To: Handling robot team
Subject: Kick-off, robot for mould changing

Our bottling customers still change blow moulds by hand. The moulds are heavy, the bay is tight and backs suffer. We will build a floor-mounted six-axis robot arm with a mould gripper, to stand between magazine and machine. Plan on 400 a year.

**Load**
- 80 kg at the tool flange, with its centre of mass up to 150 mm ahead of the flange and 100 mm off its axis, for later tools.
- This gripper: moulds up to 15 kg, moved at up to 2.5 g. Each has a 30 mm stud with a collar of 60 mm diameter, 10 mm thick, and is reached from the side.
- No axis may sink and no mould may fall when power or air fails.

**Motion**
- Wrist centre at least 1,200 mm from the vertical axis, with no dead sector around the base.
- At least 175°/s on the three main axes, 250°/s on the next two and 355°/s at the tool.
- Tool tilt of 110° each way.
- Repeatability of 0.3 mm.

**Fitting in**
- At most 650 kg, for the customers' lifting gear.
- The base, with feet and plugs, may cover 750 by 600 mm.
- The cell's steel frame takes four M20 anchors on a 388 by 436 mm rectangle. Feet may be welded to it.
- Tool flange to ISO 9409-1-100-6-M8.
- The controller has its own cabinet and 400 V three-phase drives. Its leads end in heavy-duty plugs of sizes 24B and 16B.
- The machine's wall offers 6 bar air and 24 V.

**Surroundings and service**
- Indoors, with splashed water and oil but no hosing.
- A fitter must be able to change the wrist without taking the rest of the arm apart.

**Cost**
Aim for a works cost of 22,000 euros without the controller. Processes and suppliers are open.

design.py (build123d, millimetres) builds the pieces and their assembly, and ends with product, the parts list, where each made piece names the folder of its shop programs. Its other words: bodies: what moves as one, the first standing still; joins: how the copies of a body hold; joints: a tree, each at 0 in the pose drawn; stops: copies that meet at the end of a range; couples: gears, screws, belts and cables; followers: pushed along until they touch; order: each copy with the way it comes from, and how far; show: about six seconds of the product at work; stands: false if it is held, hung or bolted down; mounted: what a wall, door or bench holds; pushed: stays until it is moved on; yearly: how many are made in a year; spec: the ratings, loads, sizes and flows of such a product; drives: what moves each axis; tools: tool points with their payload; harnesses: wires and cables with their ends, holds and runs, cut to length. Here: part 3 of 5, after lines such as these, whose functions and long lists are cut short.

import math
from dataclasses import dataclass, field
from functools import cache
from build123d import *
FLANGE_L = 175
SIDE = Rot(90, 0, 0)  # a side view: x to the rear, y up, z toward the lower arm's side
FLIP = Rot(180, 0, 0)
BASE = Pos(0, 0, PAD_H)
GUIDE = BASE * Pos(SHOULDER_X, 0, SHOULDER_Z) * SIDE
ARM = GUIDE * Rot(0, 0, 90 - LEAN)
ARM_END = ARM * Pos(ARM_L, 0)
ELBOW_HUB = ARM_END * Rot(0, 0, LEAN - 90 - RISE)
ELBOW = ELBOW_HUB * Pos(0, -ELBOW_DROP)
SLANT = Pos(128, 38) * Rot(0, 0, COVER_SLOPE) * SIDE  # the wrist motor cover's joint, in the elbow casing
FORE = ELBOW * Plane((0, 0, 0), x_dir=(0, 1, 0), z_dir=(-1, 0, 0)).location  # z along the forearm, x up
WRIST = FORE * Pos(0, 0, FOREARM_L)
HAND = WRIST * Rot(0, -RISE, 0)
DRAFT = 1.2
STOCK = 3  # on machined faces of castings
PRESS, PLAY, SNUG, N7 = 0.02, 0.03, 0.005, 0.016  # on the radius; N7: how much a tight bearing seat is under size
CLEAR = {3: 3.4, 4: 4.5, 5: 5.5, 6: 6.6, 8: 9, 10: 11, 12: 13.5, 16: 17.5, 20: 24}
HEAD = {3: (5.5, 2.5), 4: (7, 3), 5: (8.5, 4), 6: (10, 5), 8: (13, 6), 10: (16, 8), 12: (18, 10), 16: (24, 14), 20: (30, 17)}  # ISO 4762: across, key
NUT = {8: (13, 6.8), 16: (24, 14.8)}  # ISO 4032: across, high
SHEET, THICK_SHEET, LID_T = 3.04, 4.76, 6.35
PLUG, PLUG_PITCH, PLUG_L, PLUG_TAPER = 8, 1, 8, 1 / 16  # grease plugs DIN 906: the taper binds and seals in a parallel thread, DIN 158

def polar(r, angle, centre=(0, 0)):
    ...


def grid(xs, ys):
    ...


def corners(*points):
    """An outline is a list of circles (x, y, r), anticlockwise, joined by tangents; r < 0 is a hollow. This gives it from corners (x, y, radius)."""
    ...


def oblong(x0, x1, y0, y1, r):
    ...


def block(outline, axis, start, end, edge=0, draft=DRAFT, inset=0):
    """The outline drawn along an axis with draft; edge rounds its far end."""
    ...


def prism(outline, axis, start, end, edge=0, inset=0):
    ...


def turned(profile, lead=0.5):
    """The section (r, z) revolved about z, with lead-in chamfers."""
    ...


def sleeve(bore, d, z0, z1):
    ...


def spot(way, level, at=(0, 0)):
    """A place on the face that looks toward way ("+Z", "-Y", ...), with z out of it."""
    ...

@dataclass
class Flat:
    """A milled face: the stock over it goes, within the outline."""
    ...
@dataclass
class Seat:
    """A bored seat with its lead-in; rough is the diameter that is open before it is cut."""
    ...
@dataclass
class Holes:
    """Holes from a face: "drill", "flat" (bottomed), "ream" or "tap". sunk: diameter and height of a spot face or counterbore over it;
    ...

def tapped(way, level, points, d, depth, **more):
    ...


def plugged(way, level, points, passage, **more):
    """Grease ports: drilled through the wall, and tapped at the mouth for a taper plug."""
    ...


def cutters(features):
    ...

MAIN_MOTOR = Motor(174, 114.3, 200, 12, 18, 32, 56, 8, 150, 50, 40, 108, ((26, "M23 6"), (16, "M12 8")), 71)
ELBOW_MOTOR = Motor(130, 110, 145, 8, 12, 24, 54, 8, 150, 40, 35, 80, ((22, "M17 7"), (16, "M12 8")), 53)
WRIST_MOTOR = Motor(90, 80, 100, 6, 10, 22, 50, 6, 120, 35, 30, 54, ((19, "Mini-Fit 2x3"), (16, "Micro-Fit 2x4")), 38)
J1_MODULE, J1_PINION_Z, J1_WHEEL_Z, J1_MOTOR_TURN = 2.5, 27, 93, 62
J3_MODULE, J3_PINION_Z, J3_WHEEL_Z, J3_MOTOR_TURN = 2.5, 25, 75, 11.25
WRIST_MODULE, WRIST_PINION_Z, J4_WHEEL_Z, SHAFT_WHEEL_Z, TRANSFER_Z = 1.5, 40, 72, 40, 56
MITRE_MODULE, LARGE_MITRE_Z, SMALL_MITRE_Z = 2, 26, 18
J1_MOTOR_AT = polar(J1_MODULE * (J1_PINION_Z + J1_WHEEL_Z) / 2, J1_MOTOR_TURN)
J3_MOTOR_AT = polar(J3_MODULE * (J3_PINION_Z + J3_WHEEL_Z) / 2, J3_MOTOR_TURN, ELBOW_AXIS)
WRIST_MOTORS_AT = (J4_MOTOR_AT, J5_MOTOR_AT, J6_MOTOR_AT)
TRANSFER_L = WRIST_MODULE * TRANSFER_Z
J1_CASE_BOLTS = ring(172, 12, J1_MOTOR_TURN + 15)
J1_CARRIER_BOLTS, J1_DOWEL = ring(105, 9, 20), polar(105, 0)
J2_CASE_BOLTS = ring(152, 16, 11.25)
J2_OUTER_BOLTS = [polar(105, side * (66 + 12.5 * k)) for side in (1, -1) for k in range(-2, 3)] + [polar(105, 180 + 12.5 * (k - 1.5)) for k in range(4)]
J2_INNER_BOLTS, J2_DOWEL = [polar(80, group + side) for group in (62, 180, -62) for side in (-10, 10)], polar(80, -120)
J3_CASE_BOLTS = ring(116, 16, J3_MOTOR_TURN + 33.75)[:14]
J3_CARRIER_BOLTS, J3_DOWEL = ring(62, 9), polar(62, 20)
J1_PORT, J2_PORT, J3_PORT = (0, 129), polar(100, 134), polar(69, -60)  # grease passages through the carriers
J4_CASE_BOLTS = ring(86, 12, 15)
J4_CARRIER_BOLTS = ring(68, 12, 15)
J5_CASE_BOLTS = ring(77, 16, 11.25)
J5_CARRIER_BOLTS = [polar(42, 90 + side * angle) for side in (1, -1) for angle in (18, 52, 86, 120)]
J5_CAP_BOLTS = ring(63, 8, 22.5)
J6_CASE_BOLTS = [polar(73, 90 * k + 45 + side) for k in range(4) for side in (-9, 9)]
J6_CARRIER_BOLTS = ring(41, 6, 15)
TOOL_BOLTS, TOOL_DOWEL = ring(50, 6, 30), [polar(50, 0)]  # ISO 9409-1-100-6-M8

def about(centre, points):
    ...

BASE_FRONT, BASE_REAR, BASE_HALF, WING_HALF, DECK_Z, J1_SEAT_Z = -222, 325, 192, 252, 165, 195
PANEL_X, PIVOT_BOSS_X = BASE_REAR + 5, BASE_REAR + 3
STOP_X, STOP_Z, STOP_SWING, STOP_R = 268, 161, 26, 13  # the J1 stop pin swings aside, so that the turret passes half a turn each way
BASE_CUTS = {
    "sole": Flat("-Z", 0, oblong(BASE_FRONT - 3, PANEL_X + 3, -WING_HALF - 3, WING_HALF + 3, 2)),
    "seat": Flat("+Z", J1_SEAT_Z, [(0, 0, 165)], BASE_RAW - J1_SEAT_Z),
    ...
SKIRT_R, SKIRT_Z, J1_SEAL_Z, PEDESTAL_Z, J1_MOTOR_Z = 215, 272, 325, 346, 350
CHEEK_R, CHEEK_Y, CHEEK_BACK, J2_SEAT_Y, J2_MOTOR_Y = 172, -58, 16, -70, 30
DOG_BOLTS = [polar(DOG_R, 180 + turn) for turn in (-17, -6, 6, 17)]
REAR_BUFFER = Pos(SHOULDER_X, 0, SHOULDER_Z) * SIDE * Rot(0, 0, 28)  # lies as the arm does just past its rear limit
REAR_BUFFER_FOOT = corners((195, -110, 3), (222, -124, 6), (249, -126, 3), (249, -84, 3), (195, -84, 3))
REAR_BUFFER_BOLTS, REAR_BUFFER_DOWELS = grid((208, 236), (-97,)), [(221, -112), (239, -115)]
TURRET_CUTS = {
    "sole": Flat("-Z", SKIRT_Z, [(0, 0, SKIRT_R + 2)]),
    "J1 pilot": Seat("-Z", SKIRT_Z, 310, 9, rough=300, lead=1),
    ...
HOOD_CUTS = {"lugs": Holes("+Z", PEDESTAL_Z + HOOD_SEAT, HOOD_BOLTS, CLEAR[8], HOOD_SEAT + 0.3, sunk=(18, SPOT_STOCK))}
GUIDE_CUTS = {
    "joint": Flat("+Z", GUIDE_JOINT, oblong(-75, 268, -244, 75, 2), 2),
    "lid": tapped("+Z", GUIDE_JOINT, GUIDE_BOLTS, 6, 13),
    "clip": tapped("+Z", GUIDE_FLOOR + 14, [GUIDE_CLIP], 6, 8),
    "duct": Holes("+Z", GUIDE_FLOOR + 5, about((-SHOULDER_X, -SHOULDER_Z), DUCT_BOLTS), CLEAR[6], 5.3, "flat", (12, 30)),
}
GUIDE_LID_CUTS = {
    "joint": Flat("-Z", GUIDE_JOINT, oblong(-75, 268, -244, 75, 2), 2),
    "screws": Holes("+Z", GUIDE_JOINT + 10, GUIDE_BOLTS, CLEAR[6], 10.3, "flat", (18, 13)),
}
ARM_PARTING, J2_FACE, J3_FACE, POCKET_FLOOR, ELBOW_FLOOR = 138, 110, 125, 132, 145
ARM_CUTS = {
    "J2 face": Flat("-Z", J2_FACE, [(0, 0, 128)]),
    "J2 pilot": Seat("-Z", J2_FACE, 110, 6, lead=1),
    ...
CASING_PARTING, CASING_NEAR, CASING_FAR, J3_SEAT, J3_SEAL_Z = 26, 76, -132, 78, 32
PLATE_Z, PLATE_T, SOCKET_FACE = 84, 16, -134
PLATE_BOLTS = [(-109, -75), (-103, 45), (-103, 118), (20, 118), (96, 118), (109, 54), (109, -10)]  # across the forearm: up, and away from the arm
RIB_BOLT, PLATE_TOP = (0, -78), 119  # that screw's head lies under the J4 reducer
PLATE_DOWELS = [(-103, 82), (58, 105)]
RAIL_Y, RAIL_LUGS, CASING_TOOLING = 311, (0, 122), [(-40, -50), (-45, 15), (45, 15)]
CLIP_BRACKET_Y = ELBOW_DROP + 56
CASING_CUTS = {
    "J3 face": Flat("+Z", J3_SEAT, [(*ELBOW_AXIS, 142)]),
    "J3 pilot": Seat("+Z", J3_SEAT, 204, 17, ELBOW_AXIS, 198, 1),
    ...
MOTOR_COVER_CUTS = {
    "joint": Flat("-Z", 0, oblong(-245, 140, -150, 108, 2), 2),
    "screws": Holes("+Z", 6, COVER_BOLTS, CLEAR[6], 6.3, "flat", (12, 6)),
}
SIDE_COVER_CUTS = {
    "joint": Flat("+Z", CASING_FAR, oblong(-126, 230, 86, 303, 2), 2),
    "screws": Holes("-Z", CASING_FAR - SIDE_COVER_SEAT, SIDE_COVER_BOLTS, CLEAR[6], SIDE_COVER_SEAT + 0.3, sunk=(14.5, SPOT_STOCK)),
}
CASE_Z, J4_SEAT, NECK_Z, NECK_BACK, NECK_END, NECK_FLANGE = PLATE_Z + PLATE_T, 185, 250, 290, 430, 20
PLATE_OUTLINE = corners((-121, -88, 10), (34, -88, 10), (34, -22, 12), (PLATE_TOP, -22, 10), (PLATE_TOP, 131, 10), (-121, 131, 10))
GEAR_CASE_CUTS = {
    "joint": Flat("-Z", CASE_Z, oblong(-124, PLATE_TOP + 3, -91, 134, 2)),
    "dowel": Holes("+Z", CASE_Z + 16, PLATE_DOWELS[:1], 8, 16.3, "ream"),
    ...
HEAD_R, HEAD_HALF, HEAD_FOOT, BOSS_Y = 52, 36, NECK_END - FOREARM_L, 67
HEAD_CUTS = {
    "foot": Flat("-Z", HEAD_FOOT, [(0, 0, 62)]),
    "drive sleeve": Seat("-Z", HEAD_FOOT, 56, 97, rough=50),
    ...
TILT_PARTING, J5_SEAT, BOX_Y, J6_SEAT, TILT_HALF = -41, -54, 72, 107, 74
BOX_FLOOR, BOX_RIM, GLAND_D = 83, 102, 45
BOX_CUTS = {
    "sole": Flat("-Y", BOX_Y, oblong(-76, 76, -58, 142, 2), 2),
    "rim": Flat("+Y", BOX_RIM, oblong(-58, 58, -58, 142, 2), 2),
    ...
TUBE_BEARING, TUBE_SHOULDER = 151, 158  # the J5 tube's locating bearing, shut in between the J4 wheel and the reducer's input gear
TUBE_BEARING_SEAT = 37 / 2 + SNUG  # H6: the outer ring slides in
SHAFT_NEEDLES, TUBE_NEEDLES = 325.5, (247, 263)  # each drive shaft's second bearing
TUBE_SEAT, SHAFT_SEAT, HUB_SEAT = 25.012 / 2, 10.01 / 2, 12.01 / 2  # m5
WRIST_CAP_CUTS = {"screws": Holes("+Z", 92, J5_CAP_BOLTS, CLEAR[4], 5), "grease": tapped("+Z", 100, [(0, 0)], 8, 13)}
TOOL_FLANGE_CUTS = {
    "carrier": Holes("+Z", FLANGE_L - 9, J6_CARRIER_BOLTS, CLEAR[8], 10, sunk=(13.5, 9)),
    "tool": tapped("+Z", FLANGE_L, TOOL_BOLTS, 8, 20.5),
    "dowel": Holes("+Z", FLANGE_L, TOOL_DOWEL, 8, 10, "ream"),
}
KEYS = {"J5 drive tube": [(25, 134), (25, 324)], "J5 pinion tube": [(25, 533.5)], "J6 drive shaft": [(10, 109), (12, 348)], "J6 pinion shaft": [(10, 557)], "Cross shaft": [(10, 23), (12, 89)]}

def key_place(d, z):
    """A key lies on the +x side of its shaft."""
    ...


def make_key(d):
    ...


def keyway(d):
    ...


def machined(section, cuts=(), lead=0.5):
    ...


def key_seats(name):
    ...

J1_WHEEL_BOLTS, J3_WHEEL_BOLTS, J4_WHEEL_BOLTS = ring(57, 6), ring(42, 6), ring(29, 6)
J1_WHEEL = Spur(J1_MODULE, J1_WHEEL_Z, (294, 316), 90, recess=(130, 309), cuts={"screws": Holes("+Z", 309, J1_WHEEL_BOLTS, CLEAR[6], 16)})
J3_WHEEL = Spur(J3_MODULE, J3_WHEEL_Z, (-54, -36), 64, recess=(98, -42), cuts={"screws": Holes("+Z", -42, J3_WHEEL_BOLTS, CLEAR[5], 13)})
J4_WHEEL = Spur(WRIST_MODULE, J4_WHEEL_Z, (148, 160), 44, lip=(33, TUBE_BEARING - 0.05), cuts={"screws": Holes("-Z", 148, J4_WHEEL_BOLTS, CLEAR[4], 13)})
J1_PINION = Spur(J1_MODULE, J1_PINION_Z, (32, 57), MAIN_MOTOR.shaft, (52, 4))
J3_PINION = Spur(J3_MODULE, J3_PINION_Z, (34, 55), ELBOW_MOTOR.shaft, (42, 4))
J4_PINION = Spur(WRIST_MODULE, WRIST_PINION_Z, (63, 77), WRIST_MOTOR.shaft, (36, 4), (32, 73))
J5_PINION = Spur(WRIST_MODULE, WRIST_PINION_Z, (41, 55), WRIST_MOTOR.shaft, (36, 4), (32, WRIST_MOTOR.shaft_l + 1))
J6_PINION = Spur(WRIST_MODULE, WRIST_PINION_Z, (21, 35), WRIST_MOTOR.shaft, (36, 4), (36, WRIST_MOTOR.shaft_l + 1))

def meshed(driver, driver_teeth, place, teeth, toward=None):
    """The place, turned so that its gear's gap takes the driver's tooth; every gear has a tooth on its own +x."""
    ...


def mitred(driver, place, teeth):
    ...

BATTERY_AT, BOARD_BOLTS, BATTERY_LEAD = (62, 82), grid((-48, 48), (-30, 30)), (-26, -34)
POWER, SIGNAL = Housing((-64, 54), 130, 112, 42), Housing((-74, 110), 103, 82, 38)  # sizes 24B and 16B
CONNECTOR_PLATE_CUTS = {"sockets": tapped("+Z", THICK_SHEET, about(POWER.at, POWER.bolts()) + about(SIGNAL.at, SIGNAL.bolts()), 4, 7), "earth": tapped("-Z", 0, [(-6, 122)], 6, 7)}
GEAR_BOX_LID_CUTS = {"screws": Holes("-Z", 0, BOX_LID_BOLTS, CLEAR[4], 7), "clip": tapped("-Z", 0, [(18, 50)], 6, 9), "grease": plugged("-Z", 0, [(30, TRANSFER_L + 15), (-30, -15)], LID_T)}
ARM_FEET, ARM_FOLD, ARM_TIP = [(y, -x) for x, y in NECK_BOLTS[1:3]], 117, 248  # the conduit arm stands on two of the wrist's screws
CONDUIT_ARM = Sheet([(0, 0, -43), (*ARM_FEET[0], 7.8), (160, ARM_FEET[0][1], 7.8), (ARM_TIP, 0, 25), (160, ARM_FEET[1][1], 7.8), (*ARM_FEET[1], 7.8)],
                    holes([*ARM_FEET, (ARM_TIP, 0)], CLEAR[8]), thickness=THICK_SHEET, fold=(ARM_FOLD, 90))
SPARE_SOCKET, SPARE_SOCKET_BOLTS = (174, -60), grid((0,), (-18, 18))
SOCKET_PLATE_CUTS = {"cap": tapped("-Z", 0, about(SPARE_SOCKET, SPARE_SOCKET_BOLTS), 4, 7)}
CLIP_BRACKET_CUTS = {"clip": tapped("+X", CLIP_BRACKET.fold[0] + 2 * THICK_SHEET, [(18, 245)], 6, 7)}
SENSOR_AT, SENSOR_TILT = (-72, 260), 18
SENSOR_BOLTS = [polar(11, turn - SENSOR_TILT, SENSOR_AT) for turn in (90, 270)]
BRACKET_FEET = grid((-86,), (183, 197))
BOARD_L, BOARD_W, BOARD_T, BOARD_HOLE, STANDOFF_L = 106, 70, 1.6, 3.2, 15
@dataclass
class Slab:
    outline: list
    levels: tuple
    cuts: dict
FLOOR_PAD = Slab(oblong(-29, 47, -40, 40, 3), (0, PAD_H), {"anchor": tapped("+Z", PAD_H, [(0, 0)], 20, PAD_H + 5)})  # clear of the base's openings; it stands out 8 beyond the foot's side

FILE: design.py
MOTOR_PLATE = Slab(PLATE_OUTLINE, (PLATE_Z, CASE_Z), {
    "screws": Holes("+Z", CASE_Z, [*PLATE_BOLTS, RIB_BOLT], CLEAR[10], PLATE_T + 0.3, "flat"),
    "dowels": Holes("-Z", PLATE_Z, PLATE_DOWELS, 8, PLATE_T + 0.3, "ream"),
    "bearing": Seat("+Z", CASE_Z, 26, 10),
    "bearing relief": Seat("+Z", CASE_Z - 10, 22, 1, lead=0),
    **{f"J{k + 4} pinion": Seat("+Z", CASE_Z, 66, PLATE_T - 3, at, lead=0) for k, at in enumerate(WRIST_MOTORS_AT)},
    **{f"J{k + 4} motor pilot": Seat("-Z", PLATE_Z, WRIST_MOTOR.pilot, 4, at) for k, at in enumerate(WRIST_MOTORS_AT)},
    "motors": tapped("-Z", PLATE_Z, [p for at in WRIST_MOTORS_AT for p in WRIST_MOTOR.bolts(at)], 6, 11.5),
})
REAR_BLOCK = Slab(REAR_BUFFER_FOOT, (2 - CHEEK_Y, 106), {
    "screws": Holes("+Z", 92, REAR_BUFFER_BOLTS, CLEAR[12], 33, sunk=(20, 14)),
    "dowels": Holes("-Z", 2 - CHEEK_Y, REAR_BUFFER_DOWELS, 12, 17, "ream"),
})
DOG_SIDE = [(-176, 74, 3), (-200, 74, 8), (-200, 98, 6), (-226, 98, 6), (-226, 26, 8)]
STOP_DOG = Slab([(0, 0, -187), *corners((-187, 0, 1), *DOG_SIDE, (-294, 0, 6), *((x, -y, r) for x, y, r in DOG_SIDE[::-1]))[1:]], (SKIRT_Z - 40, SKIRT_Z), {
    "blade": Flat("+Z", SKIRT_Z - 28, oblong(-300, -224, -112, 112, 10), 28),  # one piece with the block, not screwed on
    **{f"{name} ear": Flat("+Z", SKIRT_Z - 28, oblong(-240, -160, *sorted((side * 72, side * 112)), 10), 28) for name, side in (("near", -1), ("far", 1))},
    "ears": tapped("+Z", SKIRT_Z - 28, grid((-213,), (-86, 86)), 10, 15),
    "screws": Holes("-Z", SKIRT_Z - 29, DOG_BOLTS, CLEAR[10], 30, sunk=(17.5, 11)),
})

# The gripper hangs below the tool flange.
ADAPTER_FACE, ADAPTER_HALF, GRIPPER_X, GRIPPER_FACE, JAW_X, JAW_Y, JAW_STROKE = FLANGE_L + 30, 45, -117, 250, -127, 20, 8
GRIPPER_BOLTS, VALVE_BOLTS = grid((GRIPPER_X - 13, GRIPPER_X + 13), (-32, 32)), grid((-112,), (-18, 18))
ADAPTER = Slab([(0, 0, 60), (-75, ADAPTER_HALF + 60, -60), (-132, ADAPTER_HALF - 8, 8), (-132, 8 - ADAPTER_HALF, 8), (-75, -ADAPTER_HALF - 60, -60)], (FLANGE_L, ADAPTER_FACE), {
    "flange": Holes("+Z", FLANGE_L + 18, TOOL_BOLTS, CLEAR[8], 19, sunk=(14, 12)),
    "pilot": Seat("-Z", FLANGE_L, 63, 5),
    "dowel": Holes("-Z", FLANGE_L, TOOL_DOWEL, 8, 12, "ream"),
    "gripper": Holes("-Z", FLANGE_L + 15, GRIPPER_BOLTS, CLEAR[6], 16, sunk=(11, 15)),
    "valve": tapped("-Z", FLANGE_L, VALVE_BOLTS, 4, 12),
    "sensor bracket": tapped("-Y", -ADAPTER_HALF, BRACKET_FEET, 4, 11),
    "clip": tapped("+Y", ADAPTER_HALF, [(-94, 192)], 6, 8),
})
FINGER_BOLTS = grid((JAW_X,), (260, 274))
# A mould is taken by its stud, 30 across, which has a collar of 60 x 10; the open fingers slide onto it from the side, like a fork. The collar then lies in the
# fingers' slots, 10 deep on each blue pad, and the vees clamp the stud above it
STUD_X, SLOT, FINGER_PAD_T = -87, (289, 306), 6
VEE_W, VEE_L, VEE_H = 32, 32, 12
FINGER = Slab(corners((-139, GRIPPER_FACE + 2, 2), (-69, GRIPPER_FACE + 2, 2), (-69, SLOT[0], 3), (-113, SLOT[0], 4), (-113, SLOT[1], 4), (-64, SLOT[1], 1), (-64, 311, 2), (-112, 332, 4), (-116, 341, 4), (-130, 346, 4), (-139, 338, 4)),
              (-6, 6), {"screws": Holes("+Z", 6, FINGER_BOLTS, CLEAR[5], 13)})
CLAMPS_X, RAIL_W, RAIL_H = (-165, 150), 40, 16
RAIL = Slab(oblong(-182, 170, RAIL_Y - RAIL_H / 2, RAIL_Y + RAIL_H / 2, 2), (CASING_FAR - RAIL_W, CASING_FAR), {
    "screws": Holes("-Z", CASING_FAR - RAIL_W + 10, grid(RAIL_LUGS, (RAIL_Y,)), CLEAR[8], RAIL_W - 9, sunk=(13.5, 10)),
    "clamps": tapped("+Y", RAIL_Y + RAIL_H / 2, grid(CLAMPS_X, (CASING_FAR - RAIL_W / 2,)), 8, RAIL_H + 3),
})


def milled(slab):
    with BuildPart() as piece:
        add(prism(slab.outline, "Z", *slab.levels))
        add(cutters(slab.cuts), mode=Mode.SUBTRACT)
    return piece.part


@cache
def make_floor_pad():
    return milled(FLOOR_PAD)


def make_motor_plate():
    return milled(MOTOR_PLATE)


def make_rear_buffer_block():
    return milled(REAR_BLOCK)


def make_stop_dog():
    return milled(STOP_DOG)


def make_gripper_adapter():
    return milled(ADAPTER)


@cache
def make_finger():
    return milled(FINGER)


def make_conduit_rail():
    return milled(RAIL)


# ---------------------------------------------------------------- bought: cycloidal reducers of case, carrier and input gear
# O-rings lie in grooves of the bought parts, inside their bolt circles: mean diameter, cord, the way the face looks, its level
O_RINGS = {
    "J1 case": (320, 3, "+Z", SKIRT_Z), "J1 carrier": (163, 3, "-Z", J1_SEAT_Z), "J2 case": (283, 3, "-Z", -J2_SEAT_Y), "J2 carrier": (123, 3, "+Z", J2_FACE),
    "J3 case": (212, 3, "-Z", J3_SEAT), "J3 carrier": (99, 3, "+Z", J3_FACE), "J4 case": (130, 2, "-Z", J4_SEAT), "J4 carrier": (100, 2, "+Z", NECK_Z),
    "J5 case": (142, 2, "-Z", -J5_SEAT), "J5 carrier": (66, 2, "-Z", HEAD_HALF), "J6 case": (72, 2, "-Z", J6_SEAT),
}
PORT_RING, PORTS = (14, 2), {"J1 carrier": J1_PORT, "J2 carrier": J2_PORT, "J3 carrier": J3_PORT}  # a small O-ring round each grease passage
SQUEEZED = 0.8  # a groove's depth, in cords


def race(r, start, end):
    return [(r, start), (r + 3, start), (r + 3, end), (r, end)]


REDUCERS = {
    "J1 case": ([(140, 199), (184, 199), (184, SKIRT_Z), (155 - PLAY, SKIRT_Z), (155 - PLAY, 280), (140, 280)], {"bolts": Holes("-Z", SKIRT_Z - 25, J1_CASE_BOLTS, CLEAR[12], 26, sunk=(20, 50))}),
    "J1 carrier": ([(52, 190), (70 - PLAY, 190), (70 - PLAY, J1_SEAT_Z), (139.95, J1_SEAT_Z), (139.95, 280), (52, 280), *race(52, 270, 260)], {"bolts": tapped("-Z", J1_SEAT_Z, J1_CARRIER_BOLTS, 16, 30), "dowel": Holes("-Z", J1_SEAT_Z, [J1_DOWEL], 12, 17)}),
    "J1 input": ([(38, 205), (51.95, 205), *race(51.95, 260.05, 269.95), (51.95, 282), (66, 282), (66, 294), (45, 294), (45, 300), (38, 300)], {"bolts": tapped("+Z", 294, J1_WHEEL_BOLTS, 6, 12)}),
    "J2 case": ([(122.5, 10), (131, 10), (131, 58), (138 - PLAY, 58), (138 - PLAY, 70), (162.5, 70), (162.5, 96), (140, 96), (140, 104), (122.5, 104)], {"bolts": Holes("+Z", 96, J2_CASE_BOLTS, CLEAR[12], 27)}),
    "J2 carrier": ([(26, 12), (122.45, 12), (122.45, J2_FACE), (55 - PLAY, J2_FACE), (55 - PLAY, 115), (0, 115), (0, 105), (26, 105)], {"outer": tapped("+Z", J2_FACE, J2_OUTER_BOLTS, 12, 24), "inner": tapped("+Z", J2_FACE, J2_INNER_BOLTS, 16, 30), "dowel": Holes("+Z", J2_FACE, [J2_DOWEL], 12, 17)}),
    "J2 input": ([(16, 4), (25.95, 4), (25.95, 62), (18, 70), (18, 112), (4.5, 112), (4.5, 57), (16, 57)], {}),
    "J3 case": ([(88, 62), (102 - PLAY, 62), (102 - PLAY, J3_SEAT), (125, J3_SEAT), (125, 100), (106, 100), (106, 120), (88, 120)], {"bolts": Holes("+Z", 100, J3_CASE_BOLTS, CLEAR[10], 23)}),
    "J3 carrier": ([(38, 64), (87.95, 64), (87.95, J3_FACE), (45 - PLAY, J3_FACE), (45 - PLAY, 130), (38, 130), *race(38, 82, 72)], {"bolts": tapped("+Z", J3_FACE, J3_CARRIER_BOLTS, 12, 22), "dowel": Holes("+Z", J3_FACE, [J3_DOWEL], 8, 10)}),
    "J3 input": ([(27, 118), (27, 49), (32, 49), (32, 54), (50, 54), (50, 63), (37.95, 63), *race(37.95, 72.05, 81.95), (37.95, 118)], {"bolts": tapped("-Z", 54, J3_WHEEL_BOLTS, 5, 9)}),
    "J4 case": ([(52, 173), (59 - PLAY, 173), (59 - PLAY, J4_SEAT), (92, J4_SEAT), (92, 205), (80, 205), (80, 225), (52, 225)], {"bolts": Holes("+Z", 205, J4_CASE_BOLTS, CLEAR[6], 21)}),
    "J4 carrier": ([(24, 174), (51.95, 174), (51.95, 226), (80, 226), (80, NECK_Z), (35 - PLAY, NECK_Z), (35 - PLAY, 255), (24, 255),
                    (24, TUBE_NEEDLES[1]), (17.49, TUBE_NEEDLES[1]), (17.49, TUBE_NEEDLES[0]), (15.5, TUBE_NEEDLES[0]), (15.5, 245), (24, 245), *race(24, 190, 180)], {"bolts": tapped("+Z", NECK_Z, J4_CARRIER_BOLTS, 8, 20)}),
    "J4 input": ([(16, 244), (16, TUBE_SHOULDER), (TUBE_BEARING_SEAT, TUBE_SHOULDER), (TUBE_BEARING_SEAT, TUBE_BEARING + 0.2), (22, TUBE_BEARING + 0.2), (22, 160), (36, 160), (36, 172), (23.95, 172), *race(23.95, 180.05, 189.95), (23.95, 244)], {"bolts": tapped("-Z", 160, J4_WHEEL_BOLTS, 4, 12)}),

    "J5 case": ([(56, 40), (68 - PLAY, 40), (68 - PLAY, 54), (84, 54), (84, 68), (70, 68), (70, 88), (56, 88)], {"bolts": Holes("+Z", 68, J5_CASE_BOLTS, CLEAR[6], 15), "cap": tapped("+Z", 88, J5_CAP_BOLTS, 4, 10)}),
    "J5 carrier": ([(20, 31), (29 - SNUG, 31), (29 - SNUG, HEAD_HALF), (55.95, HEAD_HALF), (55.95, 86), (16, 86), *race(16, 75, 65), (16, 57), (20, 57)], {"bolts": Holes("+Z", 77, J5_CARRIER_BOLTS, CLEAR[8], 42, sunk=(14, 10))}),
    "J5 input": ([(0, 33), (TUBE_SEAT, 33), (TUBE_SEAT, 55), (15.95, 55), *race(15.95, 65.05, 74.95), (15.95, 84), (0, 84)], {}),
    "J6 case": ([(22, 103), (30 - PLAY, 103), (30 - PLAY, J6_SEAT), (83, J6_SEAT), (83, 120), (64, 120), (64, 156), (50, 156), (50, 112), (22, 112)], {"bolts": Holes("+Z", 120, J6_CASE_BOLTS, CLEAR[8], 14),
                "grease": plugged("-Y", -64, [(0, 132)], 0, frame=Rot(0, 0, -24))}),
    "J6 carrier": ([(13, 113), (49.95, 113), (49.95, 157), (20 - PLAY, 157), (20 - PLAY, 161), (0, 161), (0, 152), (13, 152), *race(13, TRANSFER_L + 46, TRANSFER_L + 36)], {"bolts": tapped("+Z", 157, J6_CARRIER_BOLTS, 8, 16)}),
    "J6 input": ([(0, 14), (SHAFT_SEAT, 14), (SHAFT_SEAT, 32), (12.95, 32), *race(12.95, 36.05, 45.95), (12.95, 66), (0, 66)], {}),
}
KEYS.update({"J5 input": [(25, 44)], "J6 input": [(10, 23)]})


def groove(d, cord, way, level):
    return spot(way, level) * turned(sleeve(d - 1.3 * cord, d + 1.3 * cord, -SQUEEZED * cord, 0), 0)


@cache
def make_o_ring(d, cord, *_):
    with BuildPart() as seal:
        Torus(d / 2, cord / 2)
    return seal.part


def o_ring_place(d, cord, way, level):
    return spot(way, level) * Pos(0, 0, (0.5 - SQUEEZED) * cord)


def make_reducer(part):
    section, cuts = REDUCERS[part]
    with BuildPart() as piece:
        add(turned(section, 1 if "case" in part else 0.5))
        if cuts:
            add(cutters(cuts), mode=Mode.SUBTRACT)
        if part in O_RINGS:
            add(groove(*O_RINGS[part]), mode=Mode.SUBTRACT)
        if part in PORTS:
            add([Pos(*PORTS[part]) * groove(*PORT_RING, *O_RINGS[part][2:]), prism([(*PORTS[part], 4)], "Z", 0, max(z for _, z in section))], mode=Mode.SUBTRACT)
        if part in KEYS:
            add(key_seats(part), mode=Mode.SUBTRACT)
        if part == "J2 input":
            add(Pos(0, 0, -543) * keyway(MAIN_MOTOR.shaft), mode=Mode.SUBTRACT)
        if part == "J6 case":
            Box(2 * TILT_HALF, 2 * BOX_Y - 2, 400, mode=Mode.INTERSECT)
    return piece.part


# ---------------------------------------------------------------- bought: servo motors; the flange's face is z = 0, the shaft points to +z
SOCKET_TURN, SOCKET_H = (0, 90), 16


def motor_seal(motor):
    return round(motor.pilot) + 5, 2, "+Z", 0


def motor_key(motor):
    return key_place(motor.shaft, 2 + motor.shaft_l / 2)


FRAME_THREADS = {MAIN_MOTOR: [tapped("+Y", MAIN_MOTOR.across_corners() / 2, [(0, -130)], 6, 10, frame=Rot(0, 0, 45))]}  # for a cable clip


@cache
def make_stator(motor):
    half, drum = motor.square / 2, 0.26 * motor.square
    with BuildPart() as stator:
        add(prism(oblong(-half, half, -half, half, 0.1 * motor.square), "Z", 0, -motor.flange))
        with BuildSketch():
            Rectangle(motor.square, motor.square)
            Rectangle(*2 * [motor.across_corners()], rotation=45, mode=Mode.INTERSECT)
        extrude(amount=-motor.stator_l)
        add(turned(sleeve(0, motor.pilot - PLAY, 0, 3), 0))
        add(turned(sleeve(0, 2 * drum + 1, 14 - motor.stator_l, -20), 0), mode=Mode.SUBTRACT)
        Cylinder(motor.shaft / 2 + 3.05, 400, mode=Mode.SUBTRACT)
        add(Holes("+Z", 0, motor.bolts(), CLEAR[motor.bolt], motor.flange).cutters() + [groove(*motor_seal(motor))], mode=Mode.SUBTRACT)
        for thread in FRAME_THREADS.get(motor, ()):
            add(thread.cutters(), mode=Mode.SUBTRACT)
        for (d, _), turn in zip(motor.sockets, SOCKET_TURN):
            add(Pos(*polar(motor.socket_r, turn), -motor.stator_l) * turned(sleeve(0, d, -SOCKET_H, 4)))
    return stator.part


@cache
def make_rotor(motor):
    """The shaft is h6: its keyed pinion slides on and the end screw clamps it to the shoulder, so that no pressing force passes the motor's bearings."""
    r, drum, tail = motor.shaft / 2, 0.26 * motor.square, -motor.stator_l - motor.brake_l - 10
    with BuildPart() as rotor:
        add(turned([(0, tail), (r + 3, tail), (r + 3, 15 - motor.stator_l), (drum, 15 - motor.stator_l), (drum, -21), (r + 3, -21), (r + 3, 4), (r - SNUG, 4), (r - SNUG, motor.shaft_l), (0, motor.shaft_l)]))
        add([motor_key(motor) * make_key(motor.shaft), *shaft_end(motor).cutters()], mode=Mode.SUBTRACT)
    return rotor.part


def shaft_end(motor):
    return tapped("+Z", motor.shaft_l, [(0, 0)], motor.end_screw, 2.8 * motor.end_screw)


@cache
def make_brake(motor):
    return machined(sleeve(motor.shaft + 6.1, motor.brake_d, -motor.stator_l - motor.brake_l, -motor.stator_l))


@cache
def make_encoder(motor):
    top = -motor.stator_l - motor.brake_l
    with BuildPart() as encoder:
        add(block([(0, 0, motor.brake_d / 2)], "Z", top, top - motor.encoder_l / 2, 3))
        add(block([(0, 0, motor.brake_d / 3)], "Z", top, top - motor.encoder_l, 4))
        add(prism([(0, 0, motor.shaft / 2 + 3.05)], "Z", top, top - 11), mode=Mode.SUBTRACT)
    return encoder.part


# ---------------------------------------------------------------- bought: standard parts and small units
BEARINGS = {"6000": (10, 26, 8), "6001": (12, 28, 8), "6805": (25, 37, 7), "6810": (50, 65, 7), "6905": (25, 42, 9), "HK1210": (12, 16, 10), "HK2816": (28, 35, 16)}


@cache
def make_bearing_ring(size, outer):
    def balls(r, half):
        return [(r - deep, width / 2 + side * half) for deep, side in ((0, -1), (0.7, -1), (0.7, 1), (0, 1)) if size == "6810"]

    bore, d, width = BEARINGS[size]
    land, step = 0.16 * (d - bore), 0.3
    rim, edge, shield = d / 2, d / 2 - land, bore / 2 + land + 0.05
    section = [(rim, 0), (edge, 0), (edge, step), (shield, step), *balls(shield, 1.5), (shield, width - step), (edge, width - step), (edge, width), (rim, width)]
    inner = sleeve(bore, bore + 2 * land, 0, width)
    return machined(section if outer else [*inner[:2], *balls(bore / 2 + land, 1.55), *inner[2:]], lead=0)


@cache
def make_screw(d, length):
    head, key = HEAD[d]
    with BuildPart() as screw:
        add(turned([(0, -length), (d / 2 - 0.4, -length), (d / 2, 0.4 - length), (d / 2, 0), (head / 2, 0), (head / 2, 0.9 * d), (head / 2 - 0.1 * d, d), (0, d)], 0))
        with BuildSketch(Plane.XY.offset(d)):
            RegularPolygon(key / 2, 6, major_radius=False)
        extrude(amount=-0.55 * d, mode=Mode.SUBTRACT)
    return screw.part


@cache
def make_round(bore, d, length):
    """A dowel or washer."""
    return machined(sleeve(bore, d, 0, length), lead=0 if bore else 0.5)


@cache
def make_standoff():
    with BuildPart() as standoff:
        with BuildSketch():
            RegularPolygon(5.5 / 2, 6, major_radius=False)
            Circle(1.5, mode=Mode.SUBTRACT)
        extrude(amount=STANDOFF_L)
    return standoff.part


def make_nut(d):
    with BuildPart() as nut:
        with BuildSketch():
            RegularPolygon(NUT[d][0] / 2, 6, major_radius=False)
            Circle(d / 2, mode=Mode.SUBTRACT)
        extrude(amount=NUT[d][1])
    return nut.part


@cache
def make_grease_plug():
    with BuildPart() as plug:
        with Locations((0, 0, -PLUG_L / 4)):
            Cylinder(PLUG / 2, PLUG_L / 2)
        with Locations((0, 0, -3 * PLUG_L / 4)):
            Cone((PLUG - PLUG_TAPER * PLUG_L / 2) / 2, PLUG / 2, PLUG_L / 2)
        rims = plug.edges().filter_by(GeomType.CIRCLE).sort_by(Axis.Z)
        chamfer([rims[0], rims[-1]], 0.6 * PLUG_PITCH)
        with BuildSketch():
            RegularPolygon(2, 6, major_radius=False)
        extrude(amount=-4, mode=Mode.SUBTRACT)
    return plug.part


@cache
def make_hole_plug(d):
    return machined([(0, -6), (d / 2 + 0.1, -6), (d / 2 + 0.1, 0), (d / 2 + 2, 0), (d / 2 + 1, 1), (0, 1)], lead=0)


def make_shaft_seal(bore, d, width):
    """Its open side, at z = 0, faces the grease."""
    r, rim = bore / 2, d / 2
    return machined([(rim, 0), (rim, width), (r + 1.5, width), (r, 3), (r, 2), (r + 3, 1), (r + 3, width - 2.5), (rim - 2.5, width - 2.5), (rim - 2.5, 0)], lead=0)


def make_lip_ring(bore, d, width):
    """Its lip, at z = 0, faces the grease."""
    r, rim = bore / 2, d / 2
    return machined([(rim, 0), (rim, width), (r + 0.5, width), (r, 1), (r, 0.5), (rim - 1, 0.5), (rim - 1, 0)], lead=0)


@cache
def make_circlip(groove_d, d, thickness):
    with BuildPart() as clip:
        add(turned(sleeve(groove_d, d, 0, thickness), 0))
        Box(d, d / 5, 4, align=(Align.MAX, Align.CENTER, Align.CENTER), mode=Mode.SUBTRACT)
    return clip.part


@cache
def make_pad(length, width, height):
    return prism(oblong(-length / 2, length / 2, -width / 2, width / 2, 3), "Z", 0, height, 1)


@cache
def make_vee_pad():
    """A square vee with a flat bottom."""
    side = [(VEE_W / 2, 0, 0.5), (VEE_W / 2, VEE_H, 1), (VEE_H - 0.2, VEE_H, 1), (3.8, 4, 2)]
    return prism(corners(*side, *((-x, z, r) for x, z, r in side[::-1])), "Y", -VEE_L / 2, VEE_L / 2)


def make_type_plate():
    return prism(oblong(-30, 30, -27, 27, 2), "Z", 0, 0.5)


def make_buffer():
    return block([(0, 0, 27)], "Z", 0, 16, 5, draft=5)


def make_blind_grommet():
    return machined([(0, -1.5), (8.6, -1.5), (8.6, 0), (8, 0), (8, SHEET), (10.5, SHEET), (9.5, SHEET + 2), (5, SHEET + 2), (5, SHEET), (0, SHEET)], lead=0)


LARGE_CLIP, SMALL_CLIP, LEAD_CLIP, CLIP_T, CLIP_REACH = 20, 14, 13, 2, 18


@cache
def make_cable_clip(d):
    """A lined P-clip; the origin is under its screw, and the bundle runs along y."""
    with BuildPart() as clip:
        with BuildSketch(Plane.XZ):
            with Locations((-CLIP_REACH, d / 2 + CLIP_T)):
                Circle(d / 2 + CLIP_T)
            with Locations((-CLIP_REACH, 0)):
                Rectangle(CLIP_REACH + 7, CLIP_T, align=Align.MIN)
            with Locations((-CLIP_REACH, d / 2 + CLIP_T)):
                Circle(d / 2, mode=Mode.SUBTRACT)
        extrude(amount=7.5, both=True)
        Cylinder(CLEAR[6] / 2, 5, mode=Mode.SUBTRACT)
    return clip.part


SOCKET_DEPTH, LEAD_BUSH = 14, 6


def make_panel_socket(housing):
    half, insert = housing.pitch / 2, housing.window / 2 - 1
    with BuildPart() as socket:
        add(prism(oblong(-half - 5, half + 5, -21.5, 21.5, 4), "Z", 0, 4))
        add(prism(oblong(5 - half, half - 5, -21.5, 21.5, 5), "Z", 0, 28))
        add(prism(oblong(-insert, insert, -17, 17, 3), "Z", 0, -SOCKET_DEPTH))
        add(Holes("+Z", 4, housing.bolts(), CLEAR[4], 4).cutters(), mode=Mode.SUBTRACT)
    return socket.part


def make_plug_hood(housing):
    half, r = housing.pitch / 2 - 5, housing.gland / 2
    with BuildPart() as hood:
        add(prism(corners((-half, 28, 1), (half, 28, 1), (half, 76, 8), (half - 20, 90, 8), (20 - half, 90, 8), (-half, 76, 8)), "Y", -21.5, 21.5))
        add(turned([(0, 88), (r, 88), (r, 102), (r - 3, 102), (r - 3, 116), (0, 116)], 1.5))  # the cable leaves straight to the rear
    return hood.part


def make_battery_box():
    with BuildPart() as box:
        add(prism(oblong(-54, 54, -40, 40, 5), "Z", 0, 3))
        add(block(oblong(-40, 40, -39, 39, 14), "Z", 0, 72, 3))
        add(prism([(*BATTERY_LEAD, 4)], "Z", 0, -LEAD_BUSH))
        add(Holes("+Z", 3, BOARD_BOLTS, CLEAR[3], 3).cutters(), mode=Mode.SUBTRACT)
    return box.part


CAP_FLANGE = 4


def make_socket_cap():
    with BuildPart() as cap:
        add(prism(oblong(-17, 17, -24, 24, 8), "Z", 0, CAP_FLANGE))
        add(prism([(0, 0, 13)], "Z", 0, 16, 2))
        add(Holes("+Z", CAP_FLANGE, SPARE_SOCKET_BOLTS, CLEAR[4], CAP_FLANGE).cutters(), mode=Mode.SUBTRACT)
    return cap.part


CONDUIT_D, CLAMP_H, CLAMP_FOOT = 42, 46, 12


def conduit_holder(bore, half, flare):
    """The conduit runs along x; one screw under it holds the holder."""
    with BuildPart() as holder:
        add(prism([(-17, 3, 3), (17, 3, 3), (0, CLAMP_H, 38)], "X", -half, half))
        add(prism([(0, CLAMP_H + 35, 9)], "X", -10, 10))
        add(prism([(0, CLAMP_H, bore / 2)], "X", -half, half), mode=Mode.SUBTRACT)
        fillet([e for e in holder.edges().filter_by(GeomType.CIRCLE) if abs(2 * e.radius - bore) < 0.01], flare)
        add(Holes("+Z", CLAMP_FOOT, [(0, 0)], CLEAR[8], CLAMP_FOOT, sunk=(14, 90)).cutters(), mode=Mode.SUBTRACT)
    return holder.part


def make_conduit_clamp():
    return conduit_holder(CONDUIT_D, 14, 1)


@cache
def make_conduit_guide():
    """The conduit slides through it as the wrist draws on the loop behind the elbow."""
    return conduit_holder(CONDUIT_D + 14, 22, 9)


GRIPPER_THREADS = tapped("-Z", ADAPTER_FACE, GRIPPER_BOLTS, 6, 13)
JAW_THREADS = tapped("+Y", JAW_Y, FINGER_BOLTS, 5, 10)
HOSE_PORTS, HOSE_Y, FITTING_R = [(-102, 218), (-116, 240)], -56, 5


def make_gripper():
    with BuildPart() as gripper:
        add(prism(oblong(GRIPPER_X - 22, GRIPPER_X + 21, -42, 42, 3), "Z", ADAPTER_FACE, GRIPPER_FACE))
        add(prism(oblong(JAW_X - 9.05, JAW_X + 9.05, GRIPPER_FACE - 10.05, GRIPPER_FACE + 2, 0.5), "Y", -43, 43), mode=Mode.SUBTRACT)
        add(GRIPPER_THREADS.cutters(), mode=Mode.SUBTRACT)
        for x, z in HOSE_PORTS:
            add(prism([(x, z, FITTING_R)], "Y", -42, HOSE_Y - FITTING_R, 2))
        add(prism(oblong(-138, -131, 208, 244, 1), "Y", -42, -48))  # the jaws' end switches
    return gripper.part


@cache
def make_jaw():
    with BuildPart() as jaw:
        add(prism(oblong(JAW_X - 9, JAW_X + 9, GRIPPER_FACE - 10, 282, 0.5), "Y", JAW_Y - 10, JAW_Y))
        add(JAW_THREADS.cutters(), mode=Mode.SUBTRACT)
    return jaw.part


VALVE_H, SENSOR_H = 26, 13
VALVE_PORTS, VALVE_SOCKET, VALVE_INLET, SENSOR_HUB, VALVE_REACH = [(-96, 160), (-108, 160), (-84, 160)], (-126, 160), (-104, 160), (-127, 160), 40
SENSOR, PURGE_PORT, PURGE_REACH = Pos(*SENSOR_AT) * Rot(0, 0, -SENSOR_TILT), (7, 7), -26


def make_valve():
    with BuildPart() as valve:
        add(prism(oblong(-138, -76, -26, 26, 4), "Z", FLANGE_L, FLANGE_L - VALVE_H, 3))
        for x, z in VALVE_PORTS:
            add(prism([(x, z, FITTING_R)], "Y", -26, HOSE_Y - FITTING_R, 2))
        for at in (VALVE_SOCKET, VALVE_INLET):
            add(prism([(*at, 8)], "Y", 26, VALVE_REACH))
        add(prism([(*SENSOR_HUB, 7)], "Y", -26, -36))
        add(Holes("-Z", FLANGE_L - VALVE_H, VALVE_BOLTS, CLEAR[4], VALVE_H).cutters(), mode=Mode.SUBTRACT)
    return valve.part


def make_sensor():
    with BuildPart() as sensor:
        add(SENSOR * prism(oblong(-14, 14, -18, 18, 2), "Z", 0, SENSOR_H, 1))
        add(SENSOR * prism([(*PURGE_PORT, 4)], "Y", -16, PURGE_REACH, 1))
        add(Holes("+Z", SENSOR_H, SENSOR_BOLTS, CLEAR[3], SENSOR_H).cutters(), mode=Mode.SUBTRACT)
    return sensor.part


# ---------------------------------------------------------------- where the pieces go
def lifted(places, height):
    return [place * Pos(0, 0, height) for place in places]


def on(frame, feature, height=0):
    """The places of a feature's holes, so high above their face."""
    return [frame * place for place in feature.places(height)]


def carrier_dowel(axis):
    """It is pressed to the floor of its hole in the reducer's carrier."""
    hole = REDUCERS[f"{axis} carrier"][1]["dowel"]
    return on(REDUCER_AT[f"{axis} carrier"], hole, -hole.depth)


STOP_PIVOT = BASE * spot("-X", PANEL_X, (0, STOP_Z))
STOP_PIN_AT = BASE * Pos(STOP_X, 0, STOP_Z) * Rot(STOP_SWING, 0, 0)
PANEL = BASE * spot("+X", PANEL_X)
BOARD = PANEL * Pos(*BATTERY_AT, -STANDOFF_L) * Rot(0, 180, 0)
POWER_AT, SIGNAL_AT = (PANEL * Pos(*housing.at, THICK_SHEET) for housing in (POWER, SIGNAL))
SOCKET_PLATE_AT = ELBOW * spot("+X", SOCKET_FACE - THICK_SHEET)
CLIP_BRACKET_AT = ELBOW * Pos(0, CLIP_BRACKET_Y, 18) * FLIP * Rot(0, 0, 90)
EARTHS, LOCK_WASHER = on(BASE, BASE_CUTS["inner earth"]) + on(ARM, ARM_CUTS["earth"]) + on(PANEL, CONNECTOR_PLATE_CUTS["earth"]), 0.7
OUTER_EARTH = on(BASE, BASE_CUTS["near side"])[0]
TYPE_PLATE = BASE * Pos(188, -BASE_HALF, -STOCK) * Rot(-DRAFT, 0, 0) * spot("-Y", 0, (0, 123))
J5_CASE, J5_CARRIER = HAND * SIDE, WRIST * SIDE
BOX_LID = HAND * spot("-Y", BOX_RIM + LID_T)
SENSOR_BRACKET_AT = HAND * spot("-Y", -ADAPTER_HALF)
CARTRIDGES = [WRIST * Rot(-90, 0, 0), HAND * Pos(0, 0, TRANSFER_L) * Rot(-90, 0, 0)]
STATORS = {
    "J1": BASE * Pos(*J1_MOTOR_AT, J1_MOTOR_Z) * Rot(0, 0, J1_MOTOR_TURN - 90) * FLIP,
    "J2": GUIDE * Pos(0, 0, -J2_MOTOR_Y) * Rot(0, 0, -90),
    "J3": ELBOW * Pos(*J3_MOTOR_AT) * Rot(0, 0, 90),
    **{f"J{4 + k}": FORE * Pos(*at, PLATE_Z) * Rot(0, 0, turn) for k, (at, turn) in enumerate(zip(WRIST_MOTORS_AT, (-90, 0, 180)))},
}
MOTORS = {"J1": MAIN_MOTOR, "J2": MAIN_MOTOR, "J3": ELBOW_MOTOR, "J4": WRIST_MOTOR, "J5": WRIST_MOTOR, "J6": WRIST_MOTOR}
ROTORS = {
    "J1": meshed(BASE * FLIP, J1_WHEEL_Z, STATORS["J1"], J1_PINION_Z),
    "J2": STATORS["J2"],
    "J3": meshed(ELBOW_HUB, J3_WHEEL_Z, STATORS["J3"], J3_PINION_Z),
    **{axis: meshed(FORE, teeth, STATORS[axis], WRIST_PINION_Z) for axis, teeth in (("J4", J4_WHEEL_Z), ("J5", SHAFT_WHEEL_Z), ("J6", SHAFT_WHEEL_Z))},
}
PINIONS = {"J1": J1_PINION, "J3": J3_PINION, "J4": J4_PINION, "J5": J5_PINION, "J6": J6_PINION}
PINION_ENDS = {axis: ROTORS[axis] * Pos(0, 0, pinion.section()[-1][1]) for axis, pinion in PINIONS.items()}
END_WASHER = {8: 4, 6: 3}  # thickness by screw
APEX = WRIST * FLIP  # the mitre gears on the forearm's shafts
J5_INPUT = mitred(APEX, J5_CARRIER, LARGE_MITRE_Z)
FIRST_CROSS = mitred(APEX, CARTRIDGES[0], SMALL_MITRE_Z)
SECOND_CROSS = meshed(FIRST_CROSS, TRANSFER_Z, CARTRIDGES[1], TRANSFER_Z)
J6_INPUT = mitred(SECOND_CROSS, HAND * Pos(0, 0, TRANSFER_L), SMALL_MITRE_Z)
CROSSES = [FIRST_CROSS, SECOND_CROSS]
LARGE_MITRES, SMALL_MITRES = [APEX, J5_INPUT], [APEX, *CROSSES, J6_INPUT]
REDUCER_AT = {
    "J1 case": BASE, "J1 carrier": BASE, "J2 case": GUIDE, "J2 carrier": ARM, "J3 case": ELBOW_HUB, "J3 carrier": ARM_END,
    "J4 case": FORE, "J4 carrier": FORE, "J5 case": J5_CASE, "J5 carrier": J5_CARRIER, "J6 case": HAND,
}
SEALED = {part: place * o_ring_place(*O_RINGS[part]) for part, place in REDUCER_AT.items()}
PORT_RINGS = [REDUCER_AT[part] * Pos(*at) * o_ring_place(*PORT_RING, *O_RINGS[part][2:]) for part, at in PORTS.items()]
GREASE_PORTS, SEALING_WASHER = [*on(ARM, ARM_CUTS["grease"]), *on(ARM, ARM_CUTS["elbow grease"]), *on(FORE, GEAR_CASE_CUTS["grease"]), *on(J5_CASE, WRIST_CAP_CUTS["grease"]), *on(BASE, TURRET_CUTS["J1 inlet"])], 1
LARGE_CLIPS = [*(place * Rot(0, 0, -90) for place in on(BASE, BASE_CUTS["clips"])), on(BASE, TURRET_CUTS["clip"])[0] * Rot(0, 0, 180)]
SMALL_CLIPS = [
    on(BASE, TURRET_CUTS["duct clip"])[0],
    on(GUIDE, GUIDE_CUTS["clip"])[0] * Rot(0, 0, 45),
    *(place * Rot(0, 0, 90) for place in on(ARM, ARM_CUTS["clips"])),
    on(CLIP_BRACKET_AT, CLIP_BRACKET_CUTS["clip"])[0],
    on(STATORS["J2"], *FRAME_THREADS[MAIN_MOTOR])[0] * Rot(0, 0, 180),
]
LEAD_CLIPS = [on(BOX_LID, GEAR_BOX_LID_CUTS["clip"])[0] * Rot(0, 0, 40), on(HAND, ADAPTER.cuts["clip"])[0] * Rot(0, 0, 165)]
WRIST_SCREWS = on(WRIST, HEAD_CUTS["neck"], NECK_FLANGE)
CONDUIT_ARM_AT = FORE * Pos(0, 0, NECK_END - NECK_FLANGE - THICK_SHEET) * Rot(0, 0, 90)
WRIST_CLAMP = CONDUIT_ARM_AT * spot("+X", ARM_FOLD + 2 * THICK_SHEET, (0, ARM_TIP - ARM_FOLD - CONDUIT_ARM.allowance() + 2 * THICK_SHEET))
CLAMPS = [*on(ELBOW, RAIL.cuts["clamps"]), WRIST_CLAMP * Rot(0, 0, 35)]
FINGERS = [HAND * spot("-Y", side * (JAW_Y + FINGER.levels[1])) for side in (-1, 1)]


def keys_of(size):
    frames = {"Cross shaft": CROSSES, "J5 input": [J5_INPUT], "J6 input": [J6_INPUT]}
    return [frame * key_place(d, z) for shaft, seats in KEYS.items() for frame in frames.get(shaft, [FORE]) for d, z in seats if d == size]


def motor_places(name, motor):
    axes = [axis for axis in MOTORS if MOTORS[axis] is motor]
    return {
        **{f"{name} {part}": [STATORS[axis] for axis in axes] for part in ("stator", "brake", "encoder")},
        f"{name} rotor": [ROTORS[axis] for axis in axes],
        f"{name} key": [ROTORS[axis] * motor_key(motor) for axis in axes],
        f"{name} O-ring": [STATORS[axis] * o_ring_place(*motor_seal(motor)) for axis in axes],
    }


BEARINGS_AT = {
    "6000": lifted([FORE], 90), "6805": lifted([FORE], TUBE_BEARING), "6905": [FORE * Pos(0, 0, z) for z in (422, 516)], "HK1210": [FORE * Pos(0, 0, z) for z in (390, 532.5, SHAFT_NEEDLES)],
    "6001": [place * Pos(0, 0, z) for place in CARTRIDGES for z in (32, 73)], "6810": lifted(CARTRIDGES[:1], BOX_Y), "HK2816": lifted([FORE], TUBE_NEEDLES[0]),
}
# Socket screws of class 12.9: thread, length, body, places
SCREWS = {
    "Anchor screw": (20, 55, "base", on(BASE, BASE_CUTS["anchors"], 3)),
    "J1 carrier screw": (16, 70, "base", on(BASE, BASE_CUTS["carrier"])),
    "Base clip screw": (6, 12, "base", lifted(LARGE_CLIPS[:2], CLIP_T)),
    "Earth screw": (6, 12, "base", lifted(EARTHS[:1], LOCK_WASHER + 1)),
    "Plate earth screw": (6, 8, "base", lifted(EARTHS[2:], LOCK_WASHER + 1)),
    "Outer earth screw": (8, 12, "base", lifted([OUTER_EARTH], 1.6)),
    "Connector plate screw": (6, 12, "base", on(BASE, BASE_CUTS["panel"], THICK_SHEET)),
    "Base sheet screw": (6, 12, "base", on(BASE, BASE_CUTS["base sheet"], SHEET)),
    "Panel socket screw": (4, 8, "base", on(PANEL, CONNECTOR_PLATE_CUTS["sockets"], 4)),
    "Battery box screw": (3, 12, "base", [PANEL * Pos(*p, THICK_SHEET + 3) for p in about(BATTERY_AT, BOARD_BOLTS)]),
    "Board screw": (3, 6, "base", [BOARD * Pos(*p, BOARD_T) for p in BOARD_BOLTS]),
    "J1 gear screw": (6, 25, "J1 input", on(BASE, J1_WHEEL.cuts["screws"])),
    "J1 pinion screw": (8, 20, "J1 rotor", lifted([PINION_ENDS["J1"]], END_WASHER[8])),
    "J1 case screw": (12, 45, "turret", on(BASE, REDUCERS["J1 case"][1]["bolts"])),
    "J1 motor screw": (12, 35, "turret", on(BASE, TURRET_CUTS["J1 motor"], MAIN_MOTOR.flange)),
    "Stop dog screw": (10, 40, "turret", on(BASE, STOP_DOG.cuts["screws"])),
    "Hood screw": (8, 25, "turret", on(BASE, HOOD_CUTS["lugs"])),
    "Duct plate screw": (6, 10, "turret", on(BASE, TURRET_CUTS["duct plate"], SHEET)),
    "Turret plate screw": (6, 10, "turret", on(BASE, TURRET_CUTS["side plate"], SHEET)),
    "Ledge screw": (10, 16, "turret", on(BASE, TURRET_CUTS["ledge"])),
    "Dog ear screw": (10, 12, "turret", on(BASE, STOP_DOG.cuts["ears"])),
    "J1 grease screw": (8, 12, "turret", lifted(GREASE_PORTS[4:], SEALING_WASHER)),
    "Buffer block screw": (12, 55, "turret", on(BASE * REAR_BUFFER, REAR_BLOCK.cuts["screws"])),
    "Turret clip screw": (6, 10, "turret", lifted(LARGE_CLIPS[2:], CLIP_T)),
    "Duct clip screw": (6, 10, "turret", lifted(SMALL_CLIPS[:1], CLIP_T)),
    "Guide clip screw": (6, 8, "turret", lifted(SMALL_CLIPS[1:2], CLIP_T)),
    "Motor clip screw": (6, 10, "turret", lifted(SMALL_CLIPS[5:], CLIP_T)),
    "J2 case screw": (12, 45, "turret", on(GUIDE, REDUCERS["J2 case"][1]["bolts"])),
    "J2 motor screw": (12, 35, "turret", on(BASE, TURRET_CUTS["J2 motor"], MAIN_MOTOR.flange)),
    "Guide screw": (6, 16, "turret", on(GUIDE, GUIDE_CUTS["duct"])),
    "Guide lid screw": (6, 20, "turret", on(GUIDE, GUIDE_LID_CUTS["screws"])),
    "J2 draw screw": (8, 70, "J2 rotor", lifted([ROTORS["J2"]], 112)),
    "J2 outer screw": (12, 40, "arm", on(ARM, ARM_CUTS["J2 outer"])),
    "J2 inner screw": (16, 45, "arm", on(ARM, ARM_CUTS["J2 inner"])),
    "J3 carrier screw": (12, 35, "arm", on(ARM, ARM_CUTS["J3 carrier"])),
    "Arm grease screw": (8, 10, "arm", lifted(GREASE_PORTS[:2], SEALING_WASHER)),
    "Arm clip screw": (6, 8, "arm", lifted(SMALL_CLIPS[2:4], CLIP_T)),
    "Arm earth screw": (6, 10, "arm", lifted(EARTHS[1:2], LOCK_WASHER + 1)),
    "Arm plate screw": (6, 10, "arm", on(ARM, ARM_CUTS["access"], SHEET)),
    "Elbow cover screw": (6, 10, "arm", on(ARM, ARM_CUTS["elbow cover"], SHEET)),
    "Elbow corner screw": (6, 8, "arm", on(ARM, ARM_CUTS["elbow corner"])),
    "J3 gear screw": (5, 20, "J3 input", on(ELBOW_HUB * FLIP, J3_WHEEL.cuts["screws"])),
    "J3 pinion screw": (8, 20, "J3 rotor", lifted([PINION_ENDS["J3"]], END_WASHER[8])),
    "J3 case screw": (10, 40, "elbow", on(ELBOW_HUB, REDUCERS["J3 case"][1]["bolts"])),
    "J3 motor screw": (8, 25, "elbow", on(ELBOW, CASING_CUTS["J3 motor"], ELBOW_MOTOR.flange)),

    "Clip bracket screw": (6, 12, "elbow", on(ELBOW, CASING_CUTS["clip bracket"], THICK_SHEET)),
    "Elbow clip screw": (6, 8, "elbow", lifted(SMALL_CLIPS[4:5], CLIP_T)),
    "Side cover screw": (6, 16, "elbow", on(ELBOW, SIDE_COVER_CUTS["screws"])),
    "Motor cover screw": (6, 16, "elbow", on(ELBOW * SLANT, MOTOR_COVER_CUTS["screws"])),
    "Socket plate screw": (6, 12, "elbow", on(ELBOW, CASING_CUTS["socket plate"], THICK_SHEET)),
    "Socket cap screw": (4, 8, "elbow", on(SOCKET_PLATE_AT, SOCKET_PLATE_CUTS["cap"], CAP_FLANGE)),
    "Rail screw": (8, 45, "elbow", on(ELBOW, RAIL.cuts["screws"])),
    "Rail clamp screw": (8, 25, "elbow", lifted(CLAMPS[:2], CLAMP_FOOT)),
    "Wrist motor screw": (6, 20, "elbow", on(FORE, MOTOR_PLATE.cuts["motors"], WRIST_MOTOR.flange)),
    "Gear case screw": (10, 50, "elbow", on(FORE, GEAR_CASE_CUTS["plate"])),
    "Gear case rib screw": (10, 100, "elbow", on(FORE, GEAR_CASE_CUTS["rib"])),
    "Gear case grease screw": (8, 12, "elbow", lifted(GREASE_PORTS[2:3], SEALING_WASHER)),
    "J4 case screw": (6, 30, "elbow", on(FORE, REDUCERS["J4 case"][1]["bolts"])),
    "J4 gear screw": (4, 20, "J4 input", on(FORE, J4_WHEEL.cuts["screws"])),
    "J4 pinion screw": (6, 40, "J4 rotor", lifted([PINION_ENDS["J4"]], END_WASHER[6])),
    "J5 pinion screw": (6, 16, "J5 rotor", lifted([PINION_ENDS["J5"]], END_WASHER[6])),
    "J6 pinion screw": (6, 16, "J6 rotor", lifted([PINION_ENDS["J6"]], END_WASHER[6])),
    "J4 carrier screw": (8, 60, "neck", on(FORE, REDUCERS["J4 carrier"][1]["bolts"], NECK_BACK - NECK_Z + SHEET)),
    "Wrist head screw": (8, 40, "neck", WRIST_SCREWS[:4:3] + lifted(WRIST_SCREWS[4:], SHEET)),
    "Conduit arm screw": (8, 45, "neck", lifted(WRIST_SCREWS[1:3], THICK_SHEET)),
    "J5 carrier screw": (8, 55, "neck", on(J5_CARRIER, REDUCERS["J5 carrier"][1]["bolts"])),
    "J5 case screw": (6, 25, "hand", on(J5_CASE, REDUCERS["J5 case"][1]["bolts"])),
    "Wrist cap screw": (4, 12, "hand", on(J5_CASE, WRIST_CAP_CUTS["screws"])),
    "Wrist grease screw": (8, 10, "hand", lifted(GREASE_PORTS[3:4], SEALING_WASHER)),
    "Gear box screw": (8, 25, "hand", on(HAND, BOX_CUTS["ears"])),
    "Gear box lid screw": (4, 12, "hand", on(HAND, BOX_CUTS["lid"], LID_T)),
    "Wrist clamp screw": (8, 25, "neck", lifted(CLAMPS[2:], CLAMP_FOOT)),
    "Lead clip screw": (6, 8, "hand", lifted(LEAD_CLIPS[:1], CLIP_T)),
    "Adapter clip screw": (6, 8, "flange", lifted(LEAD_CLIPS[1:], CLIP_T)),
    "J6 case screw": (8, 25, "hand", on(HAND, REDUCERS["J6 case"][1]["bolts"])),
    "Tool flange screw": (8, 20, "flange", on(HAND, TOOL_FLANGE_CUTS["carrier"])),
    "Adapter screw": (8, 30, "flange", on(HAND, ADAPTER.cuts["flange"])),
    "Gripper screw": (6, 25, "flange", on(HAND, ADAPTER.cuts["gripper"])),
    "Valve screw": (4, 35, "flange", on(HAND, ADAPTER.cuts["valve"], VALVE_H)),
    "Sensor bracket screw": (4, 12, "flange", on(HAND, ADAPTER.cuts["sensor bracket"], SHEET)),
